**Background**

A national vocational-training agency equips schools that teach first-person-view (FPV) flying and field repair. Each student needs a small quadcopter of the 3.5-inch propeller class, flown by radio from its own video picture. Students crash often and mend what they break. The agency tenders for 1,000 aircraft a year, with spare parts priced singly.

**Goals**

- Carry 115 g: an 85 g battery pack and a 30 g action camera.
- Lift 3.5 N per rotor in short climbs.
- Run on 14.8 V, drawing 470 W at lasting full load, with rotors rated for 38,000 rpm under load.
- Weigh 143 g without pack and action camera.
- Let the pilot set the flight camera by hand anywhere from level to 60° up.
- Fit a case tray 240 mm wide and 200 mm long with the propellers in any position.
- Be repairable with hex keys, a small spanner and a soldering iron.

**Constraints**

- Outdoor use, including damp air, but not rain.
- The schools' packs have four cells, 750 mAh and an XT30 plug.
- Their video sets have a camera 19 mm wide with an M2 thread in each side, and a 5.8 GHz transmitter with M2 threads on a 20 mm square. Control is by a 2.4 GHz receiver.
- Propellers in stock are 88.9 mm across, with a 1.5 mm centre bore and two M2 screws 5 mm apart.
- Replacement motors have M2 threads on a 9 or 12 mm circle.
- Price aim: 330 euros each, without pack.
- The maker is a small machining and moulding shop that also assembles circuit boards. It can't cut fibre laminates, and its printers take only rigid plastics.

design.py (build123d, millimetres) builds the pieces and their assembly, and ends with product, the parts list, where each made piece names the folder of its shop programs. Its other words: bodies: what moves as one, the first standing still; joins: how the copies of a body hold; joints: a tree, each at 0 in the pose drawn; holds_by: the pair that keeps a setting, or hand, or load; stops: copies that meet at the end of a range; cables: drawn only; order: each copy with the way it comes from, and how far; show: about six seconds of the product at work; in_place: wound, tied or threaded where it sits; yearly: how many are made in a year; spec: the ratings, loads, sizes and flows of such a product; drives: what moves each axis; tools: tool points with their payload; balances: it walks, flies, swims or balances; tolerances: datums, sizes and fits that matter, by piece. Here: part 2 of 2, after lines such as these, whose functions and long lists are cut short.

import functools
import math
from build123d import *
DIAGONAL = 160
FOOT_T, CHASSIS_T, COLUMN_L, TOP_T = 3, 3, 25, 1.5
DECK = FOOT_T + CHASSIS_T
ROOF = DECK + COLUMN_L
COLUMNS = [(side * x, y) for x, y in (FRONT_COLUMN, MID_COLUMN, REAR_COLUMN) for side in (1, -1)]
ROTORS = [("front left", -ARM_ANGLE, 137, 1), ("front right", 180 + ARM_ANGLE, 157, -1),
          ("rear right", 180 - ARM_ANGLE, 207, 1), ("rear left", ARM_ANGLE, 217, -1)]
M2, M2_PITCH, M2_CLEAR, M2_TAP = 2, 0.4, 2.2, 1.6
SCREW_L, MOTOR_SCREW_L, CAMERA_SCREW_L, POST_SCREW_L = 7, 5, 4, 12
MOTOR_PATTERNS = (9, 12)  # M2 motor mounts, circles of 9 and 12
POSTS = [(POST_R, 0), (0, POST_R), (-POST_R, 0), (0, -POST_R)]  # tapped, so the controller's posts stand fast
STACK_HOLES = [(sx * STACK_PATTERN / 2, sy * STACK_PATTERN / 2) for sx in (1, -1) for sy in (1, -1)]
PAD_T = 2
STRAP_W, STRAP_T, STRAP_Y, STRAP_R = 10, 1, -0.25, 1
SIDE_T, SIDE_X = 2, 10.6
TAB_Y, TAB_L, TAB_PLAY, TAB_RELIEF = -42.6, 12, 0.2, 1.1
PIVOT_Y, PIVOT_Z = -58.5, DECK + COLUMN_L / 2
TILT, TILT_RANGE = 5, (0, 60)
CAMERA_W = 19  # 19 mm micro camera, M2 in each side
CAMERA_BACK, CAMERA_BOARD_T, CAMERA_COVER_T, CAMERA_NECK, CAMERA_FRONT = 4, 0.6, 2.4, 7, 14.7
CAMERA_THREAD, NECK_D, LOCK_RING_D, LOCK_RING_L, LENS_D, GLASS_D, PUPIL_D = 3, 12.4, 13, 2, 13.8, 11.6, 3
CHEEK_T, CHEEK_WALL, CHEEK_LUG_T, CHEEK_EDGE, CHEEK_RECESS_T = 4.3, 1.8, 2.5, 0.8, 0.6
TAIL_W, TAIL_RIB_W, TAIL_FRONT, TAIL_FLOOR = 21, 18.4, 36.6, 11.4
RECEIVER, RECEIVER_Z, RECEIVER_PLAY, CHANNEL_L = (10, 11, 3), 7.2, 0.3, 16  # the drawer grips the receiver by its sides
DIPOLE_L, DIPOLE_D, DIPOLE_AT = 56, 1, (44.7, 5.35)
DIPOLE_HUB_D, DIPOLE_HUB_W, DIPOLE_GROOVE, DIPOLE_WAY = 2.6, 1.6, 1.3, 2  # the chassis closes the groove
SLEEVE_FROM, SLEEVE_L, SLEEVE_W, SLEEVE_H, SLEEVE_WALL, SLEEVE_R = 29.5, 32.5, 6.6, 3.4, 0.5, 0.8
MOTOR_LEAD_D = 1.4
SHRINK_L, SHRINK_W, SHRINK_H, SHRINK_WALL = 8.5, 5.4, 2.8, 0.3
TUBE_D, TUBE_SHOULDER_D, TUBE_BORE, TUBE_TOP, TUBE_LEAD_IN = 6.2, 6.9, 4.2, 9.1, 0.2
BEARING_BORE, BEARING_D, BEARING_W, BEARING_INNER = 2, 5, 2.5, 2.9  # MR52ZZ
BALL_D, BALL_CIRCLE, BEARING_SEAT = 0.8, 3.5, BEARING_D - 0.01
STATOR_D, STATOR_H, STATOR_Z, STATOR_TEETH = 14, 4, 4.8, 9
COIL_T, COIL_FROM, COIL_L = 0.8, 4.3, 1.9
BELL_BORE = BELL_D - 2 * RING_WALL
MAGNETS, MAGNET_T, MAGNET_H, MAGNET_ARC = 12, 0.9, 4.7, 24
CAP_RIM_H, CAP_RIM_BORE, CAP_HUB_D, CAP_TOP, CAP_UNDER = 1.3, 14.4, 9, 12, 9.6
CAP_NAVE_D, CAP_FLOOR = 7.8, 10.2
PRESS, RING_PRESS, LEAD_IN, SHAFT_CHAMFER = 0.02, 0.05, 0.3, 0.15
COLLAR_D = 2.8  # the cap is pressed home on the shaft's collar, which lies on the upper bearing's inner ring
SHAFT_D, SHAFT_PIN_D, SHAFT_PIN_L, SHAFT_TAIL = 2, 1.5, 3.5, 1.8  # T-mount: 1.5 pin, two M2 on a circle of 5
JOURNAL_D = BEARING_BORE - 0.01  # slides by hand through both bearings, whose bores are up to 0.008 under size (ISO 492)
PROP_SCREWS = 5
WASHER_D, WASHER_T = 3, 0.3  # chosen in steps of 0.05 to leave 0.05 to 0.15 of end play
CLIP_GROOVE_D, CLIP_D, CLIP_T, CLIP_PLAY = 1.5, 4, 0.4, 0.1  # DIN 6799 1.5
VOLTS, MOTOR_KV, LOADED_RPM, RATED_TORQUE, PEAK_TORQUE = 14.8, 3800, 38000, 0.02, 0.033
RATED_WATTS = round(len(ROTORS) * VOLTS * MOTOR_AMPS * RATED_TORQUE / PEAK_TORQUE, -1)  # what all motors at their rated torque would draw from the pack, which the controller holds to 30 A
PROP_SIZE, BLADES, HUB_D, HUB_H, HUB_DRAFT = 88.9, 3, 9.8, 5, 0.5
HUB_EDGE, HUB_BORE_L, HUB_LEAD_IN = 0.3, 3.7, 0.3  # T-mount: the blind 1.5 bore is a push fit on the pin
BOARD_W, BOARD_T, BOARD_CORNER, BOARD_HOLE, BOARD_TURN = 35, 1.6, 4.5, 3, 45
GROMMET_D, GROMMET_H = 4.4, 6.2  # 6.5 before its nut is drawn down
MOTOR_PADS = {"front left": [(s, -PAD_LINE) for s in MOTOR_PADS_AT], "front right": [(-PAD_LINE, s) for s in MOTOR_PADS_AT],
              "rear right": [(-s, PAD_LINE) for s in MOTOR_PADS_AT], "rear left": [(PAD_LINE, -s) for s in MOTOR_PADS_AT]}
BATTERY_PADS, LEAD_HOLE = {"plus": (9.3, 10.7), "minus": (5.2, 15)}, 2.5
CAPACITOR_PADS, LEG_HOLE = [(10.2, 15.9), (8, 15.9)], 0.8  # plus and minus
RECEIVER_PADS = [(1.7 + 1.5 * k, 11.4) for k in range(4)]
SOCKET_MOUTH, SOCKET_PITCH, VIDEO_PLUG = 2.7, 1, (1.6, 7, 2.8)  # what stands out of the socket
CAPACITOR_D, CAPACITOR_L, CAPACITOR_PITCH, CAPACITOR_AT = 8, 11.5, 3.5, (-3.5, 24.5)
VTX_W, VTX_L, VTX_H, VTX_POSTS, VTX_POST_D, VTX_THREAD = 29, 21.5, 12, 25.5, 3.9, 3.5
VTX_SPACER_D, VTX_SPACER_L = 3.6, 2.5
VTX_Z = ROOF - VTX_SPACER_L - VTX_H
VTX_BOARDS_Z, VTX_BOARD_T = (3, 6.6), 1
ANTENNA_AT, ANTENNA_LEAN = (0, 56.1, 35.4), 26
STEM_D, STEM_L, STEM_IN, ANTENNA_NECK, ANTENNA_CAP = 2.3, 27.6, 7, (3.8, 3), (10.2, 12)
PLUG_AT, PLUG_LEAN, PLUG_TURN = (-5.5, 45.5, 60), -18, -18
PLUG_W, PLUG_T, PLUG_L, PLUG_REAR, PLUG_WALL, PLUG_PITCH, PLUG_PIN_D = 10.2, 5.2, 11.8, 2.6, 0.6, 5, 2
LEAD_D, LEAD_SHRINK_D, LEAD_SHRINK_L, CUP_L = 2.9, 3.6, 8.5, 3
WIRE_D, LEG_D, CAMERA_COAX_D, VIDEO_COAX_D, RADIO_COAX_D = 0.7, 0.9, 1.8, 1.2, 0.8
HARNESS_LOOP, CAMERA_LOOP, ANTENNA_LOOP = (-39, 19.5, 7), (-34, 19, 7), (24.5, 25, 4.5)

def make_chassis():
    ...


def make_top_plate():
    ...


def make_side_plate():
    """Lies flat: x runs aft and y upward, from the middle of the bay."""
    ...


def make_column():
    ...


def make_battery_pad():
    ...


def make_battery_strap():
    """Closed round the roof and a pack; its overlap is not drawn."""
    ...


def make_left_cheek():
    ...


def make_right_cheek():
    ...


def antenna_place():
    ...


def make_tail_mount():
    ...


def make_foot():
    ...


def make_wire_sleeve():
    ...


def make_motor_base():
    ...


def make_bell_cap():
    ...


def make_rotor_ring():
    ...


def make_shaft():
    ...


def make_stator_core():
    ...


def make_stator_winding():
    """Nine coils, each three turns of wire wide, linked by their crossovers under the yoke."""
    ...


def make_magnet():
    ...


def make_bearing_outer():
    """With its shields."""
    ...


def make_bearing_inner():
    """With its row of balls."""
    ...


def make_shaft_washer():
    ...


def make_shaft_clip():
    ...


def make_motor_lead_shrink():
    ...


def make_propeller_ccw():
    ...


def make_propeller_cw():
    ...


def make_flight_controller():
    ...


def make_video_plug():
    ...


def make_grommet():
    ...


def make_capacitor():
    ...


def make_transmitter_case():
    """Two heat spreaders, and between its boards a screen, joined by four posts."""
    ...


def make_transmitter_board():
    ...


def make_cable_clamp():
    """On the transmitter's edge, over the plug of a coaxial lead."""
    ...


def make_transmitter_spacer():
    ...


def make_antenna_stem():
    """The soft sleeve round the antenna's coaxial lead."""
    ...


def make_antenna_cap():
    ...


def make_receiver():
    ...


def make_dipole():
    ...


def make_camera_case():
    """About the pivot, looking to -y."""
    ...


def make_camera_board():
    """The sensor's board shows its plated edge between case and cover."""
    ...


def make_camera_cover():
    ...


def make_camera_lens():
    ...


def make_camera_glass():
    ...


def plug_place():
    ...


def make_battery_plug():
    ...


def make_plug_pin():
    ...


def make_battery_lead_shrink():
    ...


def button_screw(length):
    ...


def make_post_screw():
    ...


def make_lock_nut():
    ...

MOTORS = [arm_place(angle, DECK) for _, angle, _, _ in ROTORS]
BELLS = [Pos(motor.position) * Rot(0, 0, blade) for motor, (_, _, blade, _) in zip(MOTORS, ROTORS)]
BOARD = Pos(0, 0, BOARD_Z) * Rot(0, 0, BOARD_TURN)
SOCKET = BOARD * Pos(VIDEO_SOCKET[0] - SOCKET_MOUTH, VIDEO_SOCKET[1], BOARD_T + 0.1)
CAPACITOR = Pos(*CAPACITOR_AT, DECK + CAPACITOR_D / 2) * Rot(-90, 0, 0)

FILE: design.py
CAMERA = Pos(0, PIVOT_Y, PIVOT_Z) * Rot(-TILT, 0, 0)
PLUG_PINS = [plug_place() * Pos(side * PLUG_PITCH / 2, 0, 0) for side in (1, -1)]
FLIP = Rot(180, 0, 0)
BEARINGS_Z = (0, TUBE_TOP - BEARING_W)
MAGNET_PLACES = [Rot(0, 0, (k + 0.5) * 360 / MAGNETS - MAGNET_ARC / 2) for k in range(MAGNETS)]

if __name__ == "__main__":
    side_plate, column, foot, sleeve, screw = make_side_plate(), make_column(), make_foot(), make_wire_sleeve(), button_screw(SCREW_L)
    base, core, winding, shrink = make_motor_base(), make_stator_core(), make_stator_winding(), make_motor_lead_shrink()
    cap, ring, shaft, magnet = make_bell_cap(), make_rotor_ring(), make_shaft(), make_magnet()
    outer, inner, washer, clip = make_bearing_outer(), make_bearing_inner(), make_shaft_washer(), make_shaft_clip()
    ccw, cw, motor_screw = make_propeller_ccw(), make_propeller_cw(), button_screw(MOTOR_SCREW_L)
    grommet, post, nut, spacer, clamp = make_grommet(), make_post_screw(), make_lock_nut(), make_transmitter_spacer(), make_cable_clamp()
    vtx_board, pin, lead_shrink, camera_screw = make_transmitter_board(), make_plug_pin(), make_battery_lead_shrink(), button_screw(CAMERA_SCREW_L)
    assembly = Compound(children=[
        Pos(0, 0, FOOT_T) * make_chassis(),  # Chassis-1
        Pos(0, 0, ROOF) * make_top_plate(),  # Top plate-1
        Pos(0, 0, ROOF + TOP_T) * make_battery_pad(),  # Battery pad-1
        Pos(0, STRAP_Y, ROOF) * make_battery_strap(),  # Battery strap-1
        *[Plane.YZ.location * Pos(TAB_Y, PIVOT_Z, side * SIDE_X - SIDE_T / 2) * side_plate for side in (1, -1)],  # Side plate
        *[Pos(x, y, DECK) * column for x, y in COLUMNS],  # Column
        *[Pos(x, y, FOOT_T) * FLIP * screw for x, y in COLUMNS],  # Lower column screw
        *[Pos(x, y, ROOF + TOP_T) * screw for x, y in COLUMNS],  # Upper column screw
        make_left_cheek(),  # Left cheek-1
        make_right_cheek(),  # Right cheek-1
        make_tail_mount(),  # Tail mount-1
        *[motor * Pos(0, 0, -DECK) * foot for motor in MOTORS],  # Foot
        *[motor * Pos(SLEEVE_FROM - DIAGONAL / 2, 0, SLEEVE_H / 2) * sleeve for motor in MOTORS],  # Wire sleeve
        *[motor * Pos(SLEEVE_FROM + SLEEVE_L + 0.2 - DIAGONAL / 2, 0, SHRINK_H / 2) * shrink for motor in MOTORS],  # Motor lead heat-shrink
        *[motor * base for motor in MOTORS],  # Motor base
        *[motor * core for motor in MOTORS],  # Stator core
        *[motor * winding for motor in MOTORS],  # Stator winding
        *[motor * Pos(0, 0, z) * outer for motor in MOTORS for z in BEARINGS_Z],  # Bearing outer ring
        *[bell * Pos(0, 0, z) * inner for bell in BELLS for z in BEARINGS_Z],  # Bearing inner ring
        *[motor * Rot(0, 0, turn) * Pos(MOTOR_PATTERNS[0] / 2, 0, -CHASSIS_T) * FLIP * motor_screw for motor in MOTORS for turn in range(45, 360, 90)],  # Motor screw
        *[bell * cap for bell in BELLS],  # Bell cap
        *[bell * ring for bell in BELLS],  # Rotor ring
        *[bell * place * magnet for bell in BELLS for place in MAGNET_PLACES[0::2]],  # Rotor magnet north
        *[bell * place * magnet for bell in BELLS for place in MAGNET_PLACES[1::2]],  # Rotor magnet south
        *[bell * shaft for bell in BELLS],  # Motor shaft
        *[bell * Pos(0, 0, -WASHER_T) * washer for bell in BELLS],  # Shaft washer
        *[bell * Pos(0, 0, -WASHER_T - CLIP_T) * clip for bell in BELLS],  # Shaft clip
        *[bell * Pos(0, 0, CAP_TOP) * ccw for bell in BELLS[0::2]],  # Propeller CCW
        *[bell * Pos(0, 0, CAP_TOP) * cw for bell in BELLS[1::2]],  # Propeller CW
        *[bell * Pos(0, side * PROP_SCREWS / 2, CAP_TOP + HUB_H) * screw for bell in BELLS for side in (1, -1)],  # Propeller screw
        BOARD * make_flight_controller(),  # Flight controller-1
        SOCKET * make_video_plug(),  # Video plug-1
        *[Pos(x, y, DECK) * grommet for x, y in POSTS],  # Grommet
        *[Pos(x, y, FOOT_T) * FLIP * post for x, y in POSTS],  # Post screw
        *[Pos(x, y, DECK + GROMMET_H) * nut for x, y in POSTS],  # Lock nut
        CAPACITOR * make_capacitor(),  # Capacitor-1
        Pos(0, 0, VTX_Z) * make_transmitter_case(),  # Transmitter case-1
        *[Pos(0, 0, VTX_Z + z) * vtx_board for z in VTX_BOARDS_Z],  # Transmitter board
        *[Rot(0, 0, turn) * Pos(0, -VTX_W / 2, VTX_Z + VTX_BOARDS_Z[1]) * clamp for turn in (0, 180)],  # Cable clamp
        *[Pos(x, y, ROOF - VTX_SPACER_L) * spacer for x, y in STACK_HOLES],  # Transmitter spacer
        *[Pos(x, y, ROOF + TOP_T) * screw for x, y in STACK_HOLES],  # Transmitter screw
        antenna_place() * make_antenna_stem(),  # Antenna stem-1
        antenna_place() * make_antenna_cap(),  # Antenna cap-1
        Pos(0, TAIL_FRONT, RECEIVER_Z) * make_receiver(),  # Receiver-1
        Pos(0, *DIPOLE_AT) * make_dipole(),  # Receiver antenna-1
        CAMERA * make_camera_case(),  # Camera case-1
        CAMERA * make_camera_board(),  # Camera board-1
        CAMERA * make_camera_cover(),  # Camera cover-1
        CAMERA * make_camera_lens(),  # Camera lens-1
        CAMERA * make_camera_glass(),  # Camera glass-1
        *[Pos(side * (CAMERA_W / 2 + CHEEK_WALL), PIVOT_Y, PIVOT_Z) * Rot(0, side * 90, 0) * camera_screw for side in (1, -1)],  # Camera screw
        plug_place() * make_battery_plug(),  # Battery plug-1
        *[place * pin for place in PLUG_PINS],  # Plug pin
        *[place * Pos(0, 0, -LEAD_SHRINK_L) * lead_shrink for place in PLUG_PINS],  # Battery lead heat-shrink
    ])


# ---- Product

def copies(piece, count, first=1):
    return [f"{piece}-{k}" for k in range(first, first + count)]


def share(piece, count, k):
    """The copies of a piece that belong to motor k, counted from 1."""
    return copies(piece, count, (k - 1) * count + 1)


def magnets(k):
    return share("Rotor magnet north", MAGNETS // 2, k) + share("Rotor magnet south", MAGNETS // 2, k)


def propeller(k):
    return f"Propeller {'CCW' if ROTORS[k - 1][3] > 0 else 'CW'}-{(k + 1) // 2}"


def made(folder, material, finish, **more):
    return {"folder": folder, "material": material, "finish": finish, **more}


def bought(name, material, finish, grams, **more):
    return {"bought": name, "material": material, "finish": finish, "grams": grams, **more}


def m2(male, start, end):
    return {"male": male, "d": M2, "pitch": M2_PITCH, "from": list(start), "to": list(end)}


def button(length, finish, note=""):
    return bought(f"button head hex socket screw M2x{length}, 10.9{note}", "steel", finish, round(0.06 + 0.02 * length, 2),
                  threads=[m2(True, (0, 0, 0), (0, 0, -length))])


def at(place, *point):
    return (place * Pos(*point)).position


def cable(d, finish, points, start, end, bodies=None):
    """A cable through points; it leaves along start and arrives along end."""
    points = [Vector(point) for point in points]
    ways = [Vector(start), *((b - a).normalized() + (c - b).normalized() for a, b, c in zip(points, points[1:], points[2:])), Vector(end)]
    return {"d": d, "finish": finish, "through": [[body, list(point), list(way.normalized())]
                                                  for body, point, way in zip(bodies or ["frame"] * len(points), points, ways)]}


def motor_leads(k):
    """Side by side along the arm, then up round the board's edge to their pads."""
    name, angle, _, _ = ROTORS[k - 1]
    arm, motor, leads = Rot(0, 0, angle), MOTORS[k - 1], []
    side, end = math.copysign(1, motor.position.X), math.copysign(1, motor.position.Y)
    for lane, pad, (x, y, z) in zip((1, 0, -1), MOTOR_PADS[name], ((18.9, 11, 10.8), (17.1, 12.4, 11), (15.4, 14, 11.1))):
        across = -side * end * lane * (MOTOR_LEAD_D + 0.1)
        points = [at(motor, -5.2, across * 0.9, STATOR_Z - COIL_T - 0.9), at(motor, -9.5, across, 1.6),
                  *(at(arm, along, across, DECK + 1.6) for along in (SLEEVE_FROM + SLEEVE_L, SLEEVE_FROM + 6, SLEEVE_FROM)),
                  (side * x, end * y, z), at(BOARD, *pad, BOARD_T + MOTOR_LEAD_D / 2)]
        leads.append(cable(MOTOR_LEAD_D, "black rubber", points, at(arm, -1, 0, -0.3), (-side * (0.7 - 0.3 * lane), -end, -0.2)))
    return leads


def battery_lead(side, pole, finish, start, bay):
    """From its pad past the rear post, and up through the top plate's notch to the plug."""
    pad, cup = at(BOARD, *BATTERY_PADS[pole], BOARD_T + LEAD_D / 2), PLUG_PINS[side < 0]
    points = [pad, *bay, (side * 1.5, 39.2, 29.5), (side * 1.5 - 0.4, 43, 39), at(cup, 0, 0, -LEAD_SHRINK_L), at(cup, 0, 0, -CUP_L)]
    return cable(LEAD_D, finish, points, start, at(cup, 0, 0, 1) - cup.position)


def capacitor_legs():
    """Sleeved, as they pass close by the rear post."""
    return [cable(LEG_D, "black rubber", [at(CAPACITOR, side * CAPACITOR_PITCH / 2, 0, 0), at(BOARD, *pad, BOARD_T + LEG_D / 2 + 0.1)], (0, -1, 0.8), (-0.2, -1, -0.1))
            for side, pad in zip((1, -1), CAPACITOR_PADS)]


def coil(xs, y, z, radius, turns):
    """Points of an upright loop about y, z, at angles from its lowest point towards the tail; it moves across from one x to the other."""
    return [(xs[0] + (xs[1] - xs[0]) * k / (len(turns) - 1), y + radius * math.sin(math.radians(turn)), z - radius * math.cos(math.radians(turn)))
            for k, turn in enumerate(turns)]


def video_harness():
    """From the plug, round a service loop in the front bay, to pads on the edges of the transmitter's lower board."""
    z, out, wires = VTX_Z + VTX_BOARDS_Z[0] + VTX_BOARD_T / 2, at(SOCKET, -1, 0, 0) - SOCKET.position, []
    for pin, colour in enumerate(("#f5c816", "#e8e8e8", "#1c1c1c", "#f0281c")):
        mouth, x = at(SOCKET, -VIDEO_PLUG[0] / 2, (1.5 - pin) * SOCKET_PITCH, VIDEO_PLUG[2] / 2), pin * (WIRE_D + 0.1) - 7.2
        lift = (1.5 - pin) * (WIRE_D + 0.1)
        way = [mouth + Vector(-0.6, -3.6, lift), (x + 0.3, -25.5, mouth.Z + lift), (x, -31, mouth.Z + lift / 2), *coil((x, x), *HARNESS_LOOP, (0, -60, -120, -180))]
        if pin:
            way, end = [*way, (x, -24, z + 2), (x, -VTX_W / 2, z)], (0, 1, 0)
        else:
            way, end = [*way, (x, -30, z + 3), (x, -24, z - 0.8), (-11.8, -18, 16.2), (-15.3, -13.5, 14.2), (-15.3, -7.5, 15), (-(VTX_W + WIRE_D) / 2, -4, z)], (0.1, 0.2, 1)
        wires.append(cable(WIRE_D, f"{colour} rubber", [mouth, *way], out, end))
    return wires


def receiver_wires():
    """Between the battery leads and over the capacitor, into the tail's drawer."""
    wires = []
    for lane, pad, colour in zip((-1.5, -0.5, 0.5, 1.5), RECEIVER_PADS, ("#1c1c1c", "#f0281c", "#e8e8e8", "#f5c816")):
        x = lane * (WIRE_D + 0.05)
        points = [at(BOARD, *pad, BOARD_T + WIRE_D / 2), (x - 3.7, 15, 14), (x - 3.2, 24, 15), (x - 1, 35, 14.6),
                  (x, TAIL_FRONT + 5.5, RECEIVER_Z + RECEIVER[2] + WIRE_D / 2)]
        wires.append(cable(WIRE_D, f"{colour} rubber", points, (0.2, 1, 0.7), (0, 1, -0.2)))
    return wires


def coaxial_leads():
    """The camera's and the video antenna's, each with a service loop, then the dipole's."""
    z, stem, (dipole_y, dipole_z) = VTX_Z + VTX_BOARDS_Z[1], antenna_place(), DIPOLE_AT
    back, receiver_end = CAMERA_BACK + CAMERA_COVER_T, TAIL_FRONT + RECEIVER[1]
    top = RECEIVER_Z + RECEIVER[2] + RADIO_COAX_D / 2
    bend = (top - dipole_z) / 2
    loop = [(0, receiver_end + 1 + bend * math.sin(math.radians(turn)), dipole_z + bend * (1 + math.cos(math.radians(turn)))) for turn in range(0, 181, 30)]
    front, rear = coil((0, 6), *CAMERA_LOOP, range(0, 361, 60)), coil((-1.6, 1.4), *ANTENNA_LOOP, range(0, 361, 60))
    return [cable(CAMERA_COAX_D, "black rubber", [at(CAMERA, 0, back, 5), *front, (0, -VTX_W / 2, z)],
                  at(CAMERA, 0, 1, 0) - CAMERA.position, (0, 1, 0), ["camera"] + ["frame"] * (len(front) + 1)),
            cable(VIDEO_COAX_D, "#c9c6bf plastic",
                  [(0, VTX_W / 2, z), *rear, (0.6, 32, 19), (0, 42, 17.8), *(at(stem, 0, 0, along) for along in (-2 * STEM_IN, -STEM_IN, STEM_L))],
                  (0, 1, 0), at(stem, 0, 0, 1) - stem.position),
            cable(RADIO_COAX_D, "#8a8d90 plastic", [(0, receiver_end - 1.5, top), *loop, (0, dipole_y + DIPOLE_HUB_D / 2, dipole_z)], (0, 1, 0), (0, -1, 0))]


def motor_steps(k):
    bearings = list(zip(share("Bearing outer ring", 2, k), share("Bearing inner ring", 2, k)))
    return [
        {"group": f"bell {k}", "steps": [
            {"put": [f"Bell cap-{k}"]},
            {"put": [f"Motor shaft-{k}"], "from": [0, 0, -1], "travel": 10},
            {"put": [f"Rotor ring-{k}"], "from": [0, 0, -1], "travel": 16},
            # north and south in turn between the cap's teeth; once the glue has cured, the bell is balanced to G6.3 with epoxy putty
            {"put": magnets(k), "from": [0, 0, -1], "travel": 14}]},
        {"group": f"motor {k}", "steps": [
            {"put": [f"Motor base-{k}"]},
            {"put": list(bearings[0]), "from": [0, 0, -1], "travel": 6},
            {"put": list(bearings[1]), "from": [0, 0, 1], "travel": 6},
            {"put": [f"Stator core-{k}", f"Stator winding-{k}"], "from": [0, 0, 1], "travel": 10},
            {"put": [f"@bell {k}"], "from": [0, 0, 1], "travel": 16},
            {"put": [f"Shaft washer-{k}"], "from": [0, 0, -1], "travel": 4},
            {"put": [f"Shaft clip-{k}"], "from": list(at(BELLS[k - 1], -1, 0, 0) - BELLS[k - 1].position), "travel": 12}]},
        {"put": [f"@motor {k}"], "from": [0, 0, 1], "travel": 10}]


FOUR = range(1, 5)
ABOVE, BELOW = [0, 0, 1], [0, 0, -1]
PLATE = "aluminium 7075-T6"
GUARD = "TPU"
PROP_RESIN = "PA6"
CARBON, BLACK_TPU, BLACK_ANODISED, SMOKED = "#3a3b3e anodised", "#3c3c3e plastic", "#202226 anodised", "#24272c clear"
STATOR = "wound brushless motor stator 1404, 9 slots, 3800 KV, 14.8 V 13 A"
BEARING = "ball bearing MR52ZZ 2x5x2.5"
CAMERA_UNIT = "digital FPV camera 19 mm, 720p, 162 deg"
CAMERA_PARTS = [f"Camera {part}-1" for part in ("case", "board", "cover", "lens", "glass")]
TRANSMITTER = "digital video transmitter 5.8 GHz, 7.4-26 V 6 W"
ANTENNA = "video antenna 5.8 GHz LHCP with U.FL lead"
PLUG = "XT30 battery plug, male, 30 A"

product = {
    "name": "3.5-inch FPV quadcopter",
    "yearly": 1000,
    "pieces": {
        "Chassis": made("chassis", PLATE, CARBON, threads=[m2(False, (x, y, 0), (x, y, CHASSIS_T)) for x, y in POSTS]),
        "Top plate": made("top_plate", PLATE, CARBON),
        "Side plate": made("side_plate", PLATE, CARBON),
        "Battery pad": made("battery_pad", "rubber", "#3a3b3e rubber"),
        "Column": made("column", "aluminium 6061-T6", BLACK_ANODISED),
        "Left cheek": made("left_cheek", GUARD, BLACK_TPU),
        "Right cheek": made("right_cheek", GUARD, BLACK_TPU),
        "Tail mount": made("tail_mount", GUARD, BLACK_TPU),
        "Foot": made("foot", GUARD, BLACK_TPU),
        "Wire sleeve": made("wire_sleeve", "PC", "#3c3f48 plastic"),
        "Motor base": made("motor_base", "aluminium 7075-T6", BLACK_ANODISED),
        "Bell cap": made("bell_cap", "aluminium 7075-T6", BLACK_ANODISED,
                         threads=[m2(False, (0, y, CAP_TOP), (0, y, CAP_UNDER)) for y in (PROP_SCREWS / 2, -PROP_SCREWS / 2)]),
        "Rotor ring": made("rotor_ring", "mild steel S235", "#26282c paint"),
        "Motor shaft": made("motor_shaft", "stainless steel 420", "stainless steel"),
        "Propeller CCW": made("propeller_ccw", PROP_RESIN, SMOKED),
        "Propeller CW": made("propeller_cw", PROP_RESIN, SMOKED),
        "Flight controller": made("flight_controller", "FR4", "black plastic"),
        "Stator core": bought(STATOR, "electrical steel", "#35502c paint", 1.9),
        "Stator winding": bought(STATOR, "copper", "copper", 1.4),
        **{f"Rotor magnet {pole}": bought(f"arc magnet N52H, {MAGNET_H} x 3.4 x {MAGNET_T}, {pole} pole inside", "neodymium", "nickel", 0.1)
           for pole in ("north", "south")},
        "Bearing outer ring": bought(BEARING, "steel", "steel", 0.14),
        "Bearing inner ring": bought(BEARING, "steel", "steel", 0.05),
        "Shaft washer": bought("brass shim washer 2 x 3 x 0.3", "brass", "brass", 0.01),
        "Shaft clip": {"bought": "DIN6799 1.5"},
        "Motor lead heat-shrink": bought("heat-shrink tube 5 mm", "rubber", "black rubber", 0.05),
        "Motor screw": button(MOTOR_SCREW_L, "blackened steel", ", nylon patch"),
        "Lower column screw": button(SCREW_L, "blackened steel", ", thread lock"),
        "Upper column screw": button(SCREW_L, "blackened steel", ", thread lock"),
        "Transmitter screw": button(SCREW_L, "blackened steel", ", thread lock"),
        "Propeller screw": button(SCREW_L, "nickel", ", nickel-plated, nylon patch"),
        "Camera screw": button(CAMERA_SCREW_L, "blackened steel", ", nylon patch lock"),
        "Post screw": {"bought": f"ISO4762 M2x{POST_SCREW_L}", "finish": "blackened steel"},
        "Lock nut": {"bought": "ISO10511 M2", "finish": "blackened steel"},
        "Video plug": bought("plug JST SHR-04V-S-B, 1 mm pitch", "PA6", "white plastic", 0.04),
        "Grommet": bought("damping grommet M2 x 6.5 for 3 mm holes", "silicone", "black rubber", 0.07),
        "Capacitor": bought("electrolytic capacitor 220uF 35V low ESR, 8 x 11.5", "aluminium", "black plastic", 1),
        "Transmitter case": bought(TRANSMITTER, "aluminium", "aluminium", 13,
                                   threads=[m2(False, (x, y, VTX_H), (x, y, VTX_H - VTX_THREAD)) for x, y in STACK_HOLES]),
        "Transmitter board": bought(TRANSMITTER, "FR4", "#8a7650 plastic", 3),
        "Cable clamp": bought(TRANSMITTER, "brass", "gold", 0.15),
        "Transmitter spacer": bought("nylon spacer M2 x 2.5", "PA6", "black plastic", 0.02),
        "Antenna stem": bought(ANTENNA, "rubber", "black rubber", 0.15),
        "Antenna cap": bought(ANTENNA, "ABS", "#4aa8f5 plastic", 1.2),
        "Receiver": bought("radio receiver 2.4 GHz, 5 V 0.1 A, in heat-shrink", "FR4", "#55585a plastic", 0.7),
        "Receiver antenna": bought("dipole antenna 2.4 GHz with U.FL lead", "copper", "#ece6de plastic", 0.4),
        "Camera case": bought(CAMERA_UNIT, "aluminium", "aluminium", 4.5,
                              threads=[m2(False, (side * CAMERA_W / 2, 0, 0), (side * (CAMERA_W / 2 - CAMERA_THREAD), 0, 0)) for side in (1, -1)]),
        "Camera board": bought(CAMERA_UNIT, "FR4", "copper", 0.4),
        "Camera cover": bought(CAMERA_UNIT, "ABS", "black plastic", 0.6),
        "Camera lens": bought(CAMERA_UNIT, "aluminium", "#1c1e22 paint", 3),
        "Camera glass": bought(CAMERA_UNIT, "glass", "#1b2a36 clear", 0.5),
        "Battery plug": bought(PLUG, "PA6", "#3a3a3a plastic", 0.4),
        "Plug pin": bought(PLUG, "brass", "gold", 0.3),
        "Battery lead heat-shrink": bought("heat-shrink tube 4 mm", "rubber", "black rubber", 0.04),
        "Battery strap": bought("rubber-coated hook-and-loop battery strap 10 x 180", "rubber", "black rubber", 2),
    },
    "bodies": {
        "frame": ["Chassis-1"],
        **{f"{ROTORS[k - 1][0]} bell": [f"Bell cap-{k}", f"Rotor ring-{k}", f"Motor shaft-{k}", f"Shaft washer-{k}", f"Shaft clip-{k}", propeller(k),
                                        *magnets(k), *share("Bearing inner ring", 2, k), *share("Propeller screw", 2, k)] for k in FOUR},
        "camera": [*CAMERA_PARTS, *copies("Camera screw", 2)],
    },
    "joins": [
        ["Battery pad-1", "Top plate-1", "glue"],  # double-sided tape
        ["Battery strap-1", "Top plate-1", "glue"],  # double-sided tape keeps it in place; the closed loop carries the pack
        ["Capacitor-1", "Chassis-1", "glue"],
        ["Antenna stem-1", "Tail mount-1", "press"], ["Receiver-1", "Tail mount-1", "press"],
        ["Left cheek-1", "Column-1", "press"], ["Right cheek-1", "Column-2", "press"],
        ["Tail mount-1", "Column-5", "press"], ["Tail mount-1", "Column-6", "press"],
        *[[f"Battery lead heat-shrink-{k}", f"Plug pin-{k}", "press"] for k in (1, 2)],  # shrunk on by heat
        *[join for k in FOUR for join in (
            [f"Wire sleeve-{k}", "Chassis-1", "glue"],  # double-sided tape
            [f"Stator core-{k}", f"Motor base-{k}", "glue"], [f"Foot-{k}", "Chassis-1", "snap"],
            [f"Motor shaft-{k}", f"Bell cap-{k}", "press"], [f"Rotor ring-{k}", f"Bell cap-{k}", "press"],
            # a light fit that keeps the bearing's play; the shaft's collar and the clip hold the bearings on their shoulders
            *[[ring, f"Motor base-{k}", "press"] for ring in share("Bearing outer ring", 2, k)],
            *[[magnet, f"Rotor ring-{k}", "glue"] for magnet in magnets(k)])],
    ],
    "joints": [
        *[{"name": f"{name} rotor", "type": "hinge", "on": "frame", "moves": f"{name} bell", "at": list(motor.position), "axis": [0, 0, 1]}
          for motor, (name, _, _, _) in zip(MOTORS, ROTORS)],
        {"name": "camera tilt", "type": "hinge", "on": "frame", "moves": "camera", "at": [0, PIVOT_Y, PIVOT_Z], "axis": [-1, 0, 0],
         "range": [end - TILT for end in TILT_RANGE], "holds_by": ["Camera case-1", "Left cheek-1"]},
    ],
    "stops": [{"joint": "camera tilt", "at": end - TILT, "between": ["Camera cover-1", "Left cheek-1"]} for end in TILT_RANGE],
    "drives": [{"joint": f"{ROTORS[k - 1][0]} rotor", "by": [f"Stator core-{k}", f"Rotor ring-{k}"], "rated": RATED_TORQUE, "peak": PEAK_TORQUE,
                "speed": 6 * LOADED_RPM} for k in FOUR],
    # The payload is an 85 g pack under the strap and a 30 g action camera; pack and camera are the pilot's and are not drawn
    "tools": [{"on": "Battery pad-1", "at": [0, 0, ROOF + TOP_T + PAD_T], "payload_kg": 0.115}],
    "balances": True,  # in flight, by its gyro and the four rotors' speeds

    # Rails:
    #   battery, 14.8 V (16.8 V full): the four-cell pack, by the XT30 and two 16 AWG leads, with no switch or fuse. 3.5 A in cruise, held to 30 A by the controller
    #   12 V, 0.1 A: a linear regulator on the battery rail, which keeps its surges off the gate drivers and the gates
    #   5 V, 1 A: the controller's step-down converter; for the spare port
    #   4.5 V, 0.5 A: the 5 V rail or USB, each through a diode of its own; for the receiver
    #   3.3 V, 0.2 A: a linear regulator on the 4.5 V rail; for the processors, gyro, flash and current amplifier
    # Motor 1 to 4: its own bridge of six transistors, gate driver and processor, 8 A rated and 13 A peak; three 24 AWG leads in the arm's sleeve.
    #   The idle phase's voltage stands for an encoder, and the bridge is the brake.
    # Transmitter: battery rail, 0.4 A, and a serial pair, by the four wires from the video socket; its antenna by a coaxial lead.
    # Camera: fed and read by the transmitter, through the coaxial bundle.
    # Receiver: 4.5 V, 0.1 A, and a serial pair, by four wires; its dipole by a coaxial lead.
    # Gyro, shunt and voltage divider: on the controller. Stop: disarming or a lost radio link turns the bridges off.
    "cables": [
        *[lead for k in FOUR for lead in motor_leads(k)],
        battery_lead(1, "plus", "#f0281c rubber", (0.8, 0.3, 0.9), [(3.7, 18.6, 17.7), (4.7, 23, 20.3), (1.2, 34.2, 24.9)]),
        battery_lead(-1, "minus", "black rubber", (0, 1, 0.3), [(-6.6, 23, 16.2), (-2.5, 33, 21.4)]),
        *capacitor_legs(), *video_harness(), *receiver_wires(), *coaxial_leads(),
    ],
    "order": [
        {"put": ["Chassis-1"]},
        *[step for k in FOUR for step in motor_steps(k)],
        {"put": copies("Motor screw", 16), "from": BELOW, "travel": 12},
        {"put": copies("Foot", 4), "from": BELOW, "travel": 6},
        {"put": copies("Motor lead heat-shrink", 4), "in_place": "threaded"},
        {"put": copies("Wire sleeve", 4), "from": ABOVE, "travel": 8},
        {"put": copies("Post screw", 4), "from": BELOW, "travel": 15},
        {"group": "controller", "steps": [{"put": ["Flight controller-1"]}, {"put": copies("Grommet", 4), "from": BELOW, "travel": 8}]},
        {"put": ["@controller"], "from": ABOVE, "travel": 15},
        {"put": copies("Lock nut", 4), "from": ABOVE, "travel": 6},
        {"put": ["Capacitor-1"], "from": ABOVE, "travel": 12},
        {"put": copies("Column", 6), "from": ABOVE, "travel": 10},
        {"put": copies("Lower column screw", 6), "from": BELOW, "travel": 12},
        {"group": "tail", "steps": [
            {"put": ["Tail mount-1"]},
            {"put": ["Receiver-1"], "from": [0, -1, 0], "travel": 15},
            {"put": ["Receiver antenna-1"], "path": [[0, -DIPOLE_WAY, 0], [0, 0, -6]]},
            {"put": ["Antenna stem-1", "Antenna cap-1"], "from": list(at(antenna_place(), 0, 0, 1) - Vector(ANTENNA_AT)), "travel": 12}]},
        # the receiver's wires are soldered to the controller once the tail is down on the chassis
        {"put": ["@tail"], "from": ABOVE, "travel": 32},
        {"put": ["Left cheek-1", "Right cheek-1"], "from": ABOVE, "travel": 30},
        {"put": copies("Side plate", 2), "from": ABOVE, "travel": 32},
        {"put": CAMERA_PARTS, "from": [0, -1, 0], "travel": 30},
        {"put": ["Camera screw-1"], "from": [1, 0, 0], "travel": 10},
        {"put": ["Camera screw-2"], "from": [-1, 0, 0], "travel": 10},
        {"group": "roof", "steps": [
            {"put": ["Top plate-1"]},
            {"put": ["Battery pad-1"], "from": ABOVE, "travel": 5},
            {"put": ["Battery strap-1"], "in_place": "threaded"}]},
        {"group": "lid", "steps": [
            {"put": ["Transmitter case-1", *copies("Transmitter board", 2), *copies("Cable clamp", 2)]},
            {"put": copies("Transmitter spacer", 4), "from": ABOVE, "travel": 5},
            {"put": ["@roof"], "from": ABOVE, "travel": 5},
            {"put": copies("Transmitter screw", 4), "from": ABOVE, "travel": 10}]},
        # while the lid lies beside the frame, its harness and both coaxial leads are plugged in
        {"put": ["Video plug-1"], "from": list(at(SOCKET, -1, 0, 0) - SOCKET.position), "travel": 3.5},
        {"put": ["@lid"], "from": ABOVE, "travel": 20},
        {"put": copies("Upper column screw", 6), "from": ABOVE, "travel": 8},
        # the battery leads, soldered to the controller with the motors', stand up through the lid's notch
        {"group": "battery lead", "steps": [
            {"put": ["Battery plug-1", *copies("Plug pin", 2)]},
            {"put": copies("Battery lead heat-shrink", 2), "from": list(at(plug_place(), 0, 0, -1) - Vector(PLUG_AT)), "travel": 8}]},
        {"put": ["@battery lead"], "from": ABOVE, "travel": 10},
        {"put": [propeller(k) for k in FOUR], "from": ABOVE, "travel": 8},
        {"put": copies("Propeller screw", 8), "from": ABOVE, "travel": 10},
    ],
    "tolerances": {
        "Motor base": {"general": "ISO 2768-fH", "datums": [[BEARING_SEAT / 2 - 0.2, 0, TUBE_TOP - BEARING_W]],
                       "features": [*[{"at": [BEARING_SEAT / 2, 0, z + BEARING_W / 2], "size": "JS6", "ra": 0.8} for z in BEARINGS_Z],
                                    {"at": [BEARING_SEAT / 2 - 0.2, 0, BEARING_W], "place": 0.02}]},
        "Motor shaft": {"general": "ISO 2768-fH", "datums": [[COLLAR_D / 2 - 0.2, 0, TUBE_TOP]],
                        "features": [{"at": [JOURNAL_D / 2, 0, TUBE_TOP / 2], "size": "js5", "ra": 0.4},
                                     {"at": [(SHAFT_D + PRESS) / 2, 0, CAP_FLOOR], "size": "js5"},
                                     {"at": [SHAFT_D / 2 - 0.1, 0, -WASHER_T - CLIP_T - CLIP_PLAY], "place": 0.02}]},
        "Bell cap": {"general": "ISO 2768-fH", "features": [{"at": [SHAFT_D / 2, 0, CAP_FLOOR], "size": "H6"},
                                                            {"at": [(BELL_BORE + RING_PRESS) / 2, 0, CAP_FLOOR], "size": "js6"}]},
        **{f"Propeller {hand}": {"features": [{"at": [SHAFT_PIN_D / 2, 0, HUB_BORE_L / 2], "size": [-0.07, 0]}]} for hand in ("CCW", "CW")},
        "Rotor ring": {"general": "ISO 2768-fH", "features": [{"at": [BELL_BORE / 2, 0, CAP_FLOOR], "size": "JS6"}]},
    },
    "show": [
        {"move": {"camera tilt": 45}, "seconds": 1},
        {"move": {"camera tilt": 20, **{f"{name} rotor": sense * 360 for name, _, _, sense in ROTORS}}, "seconds": 1.5},
        {"move": {f"{name} rotor": sense * 3600 for name, _, _, sense in ROTORS}, "seconds": 3.5, "steady": True},
    ],
    "spec": {"grams": 142.9, "size": [213, 182, None], "volts": VOLTS, "watts": RATED_WATTS, "rpm": LOADED_RPM, "use": "outdoor",
             "loads": [{"on": propeller(k), "newtons": 3.5, "way": ABOVE} for k in FOUR]},
}
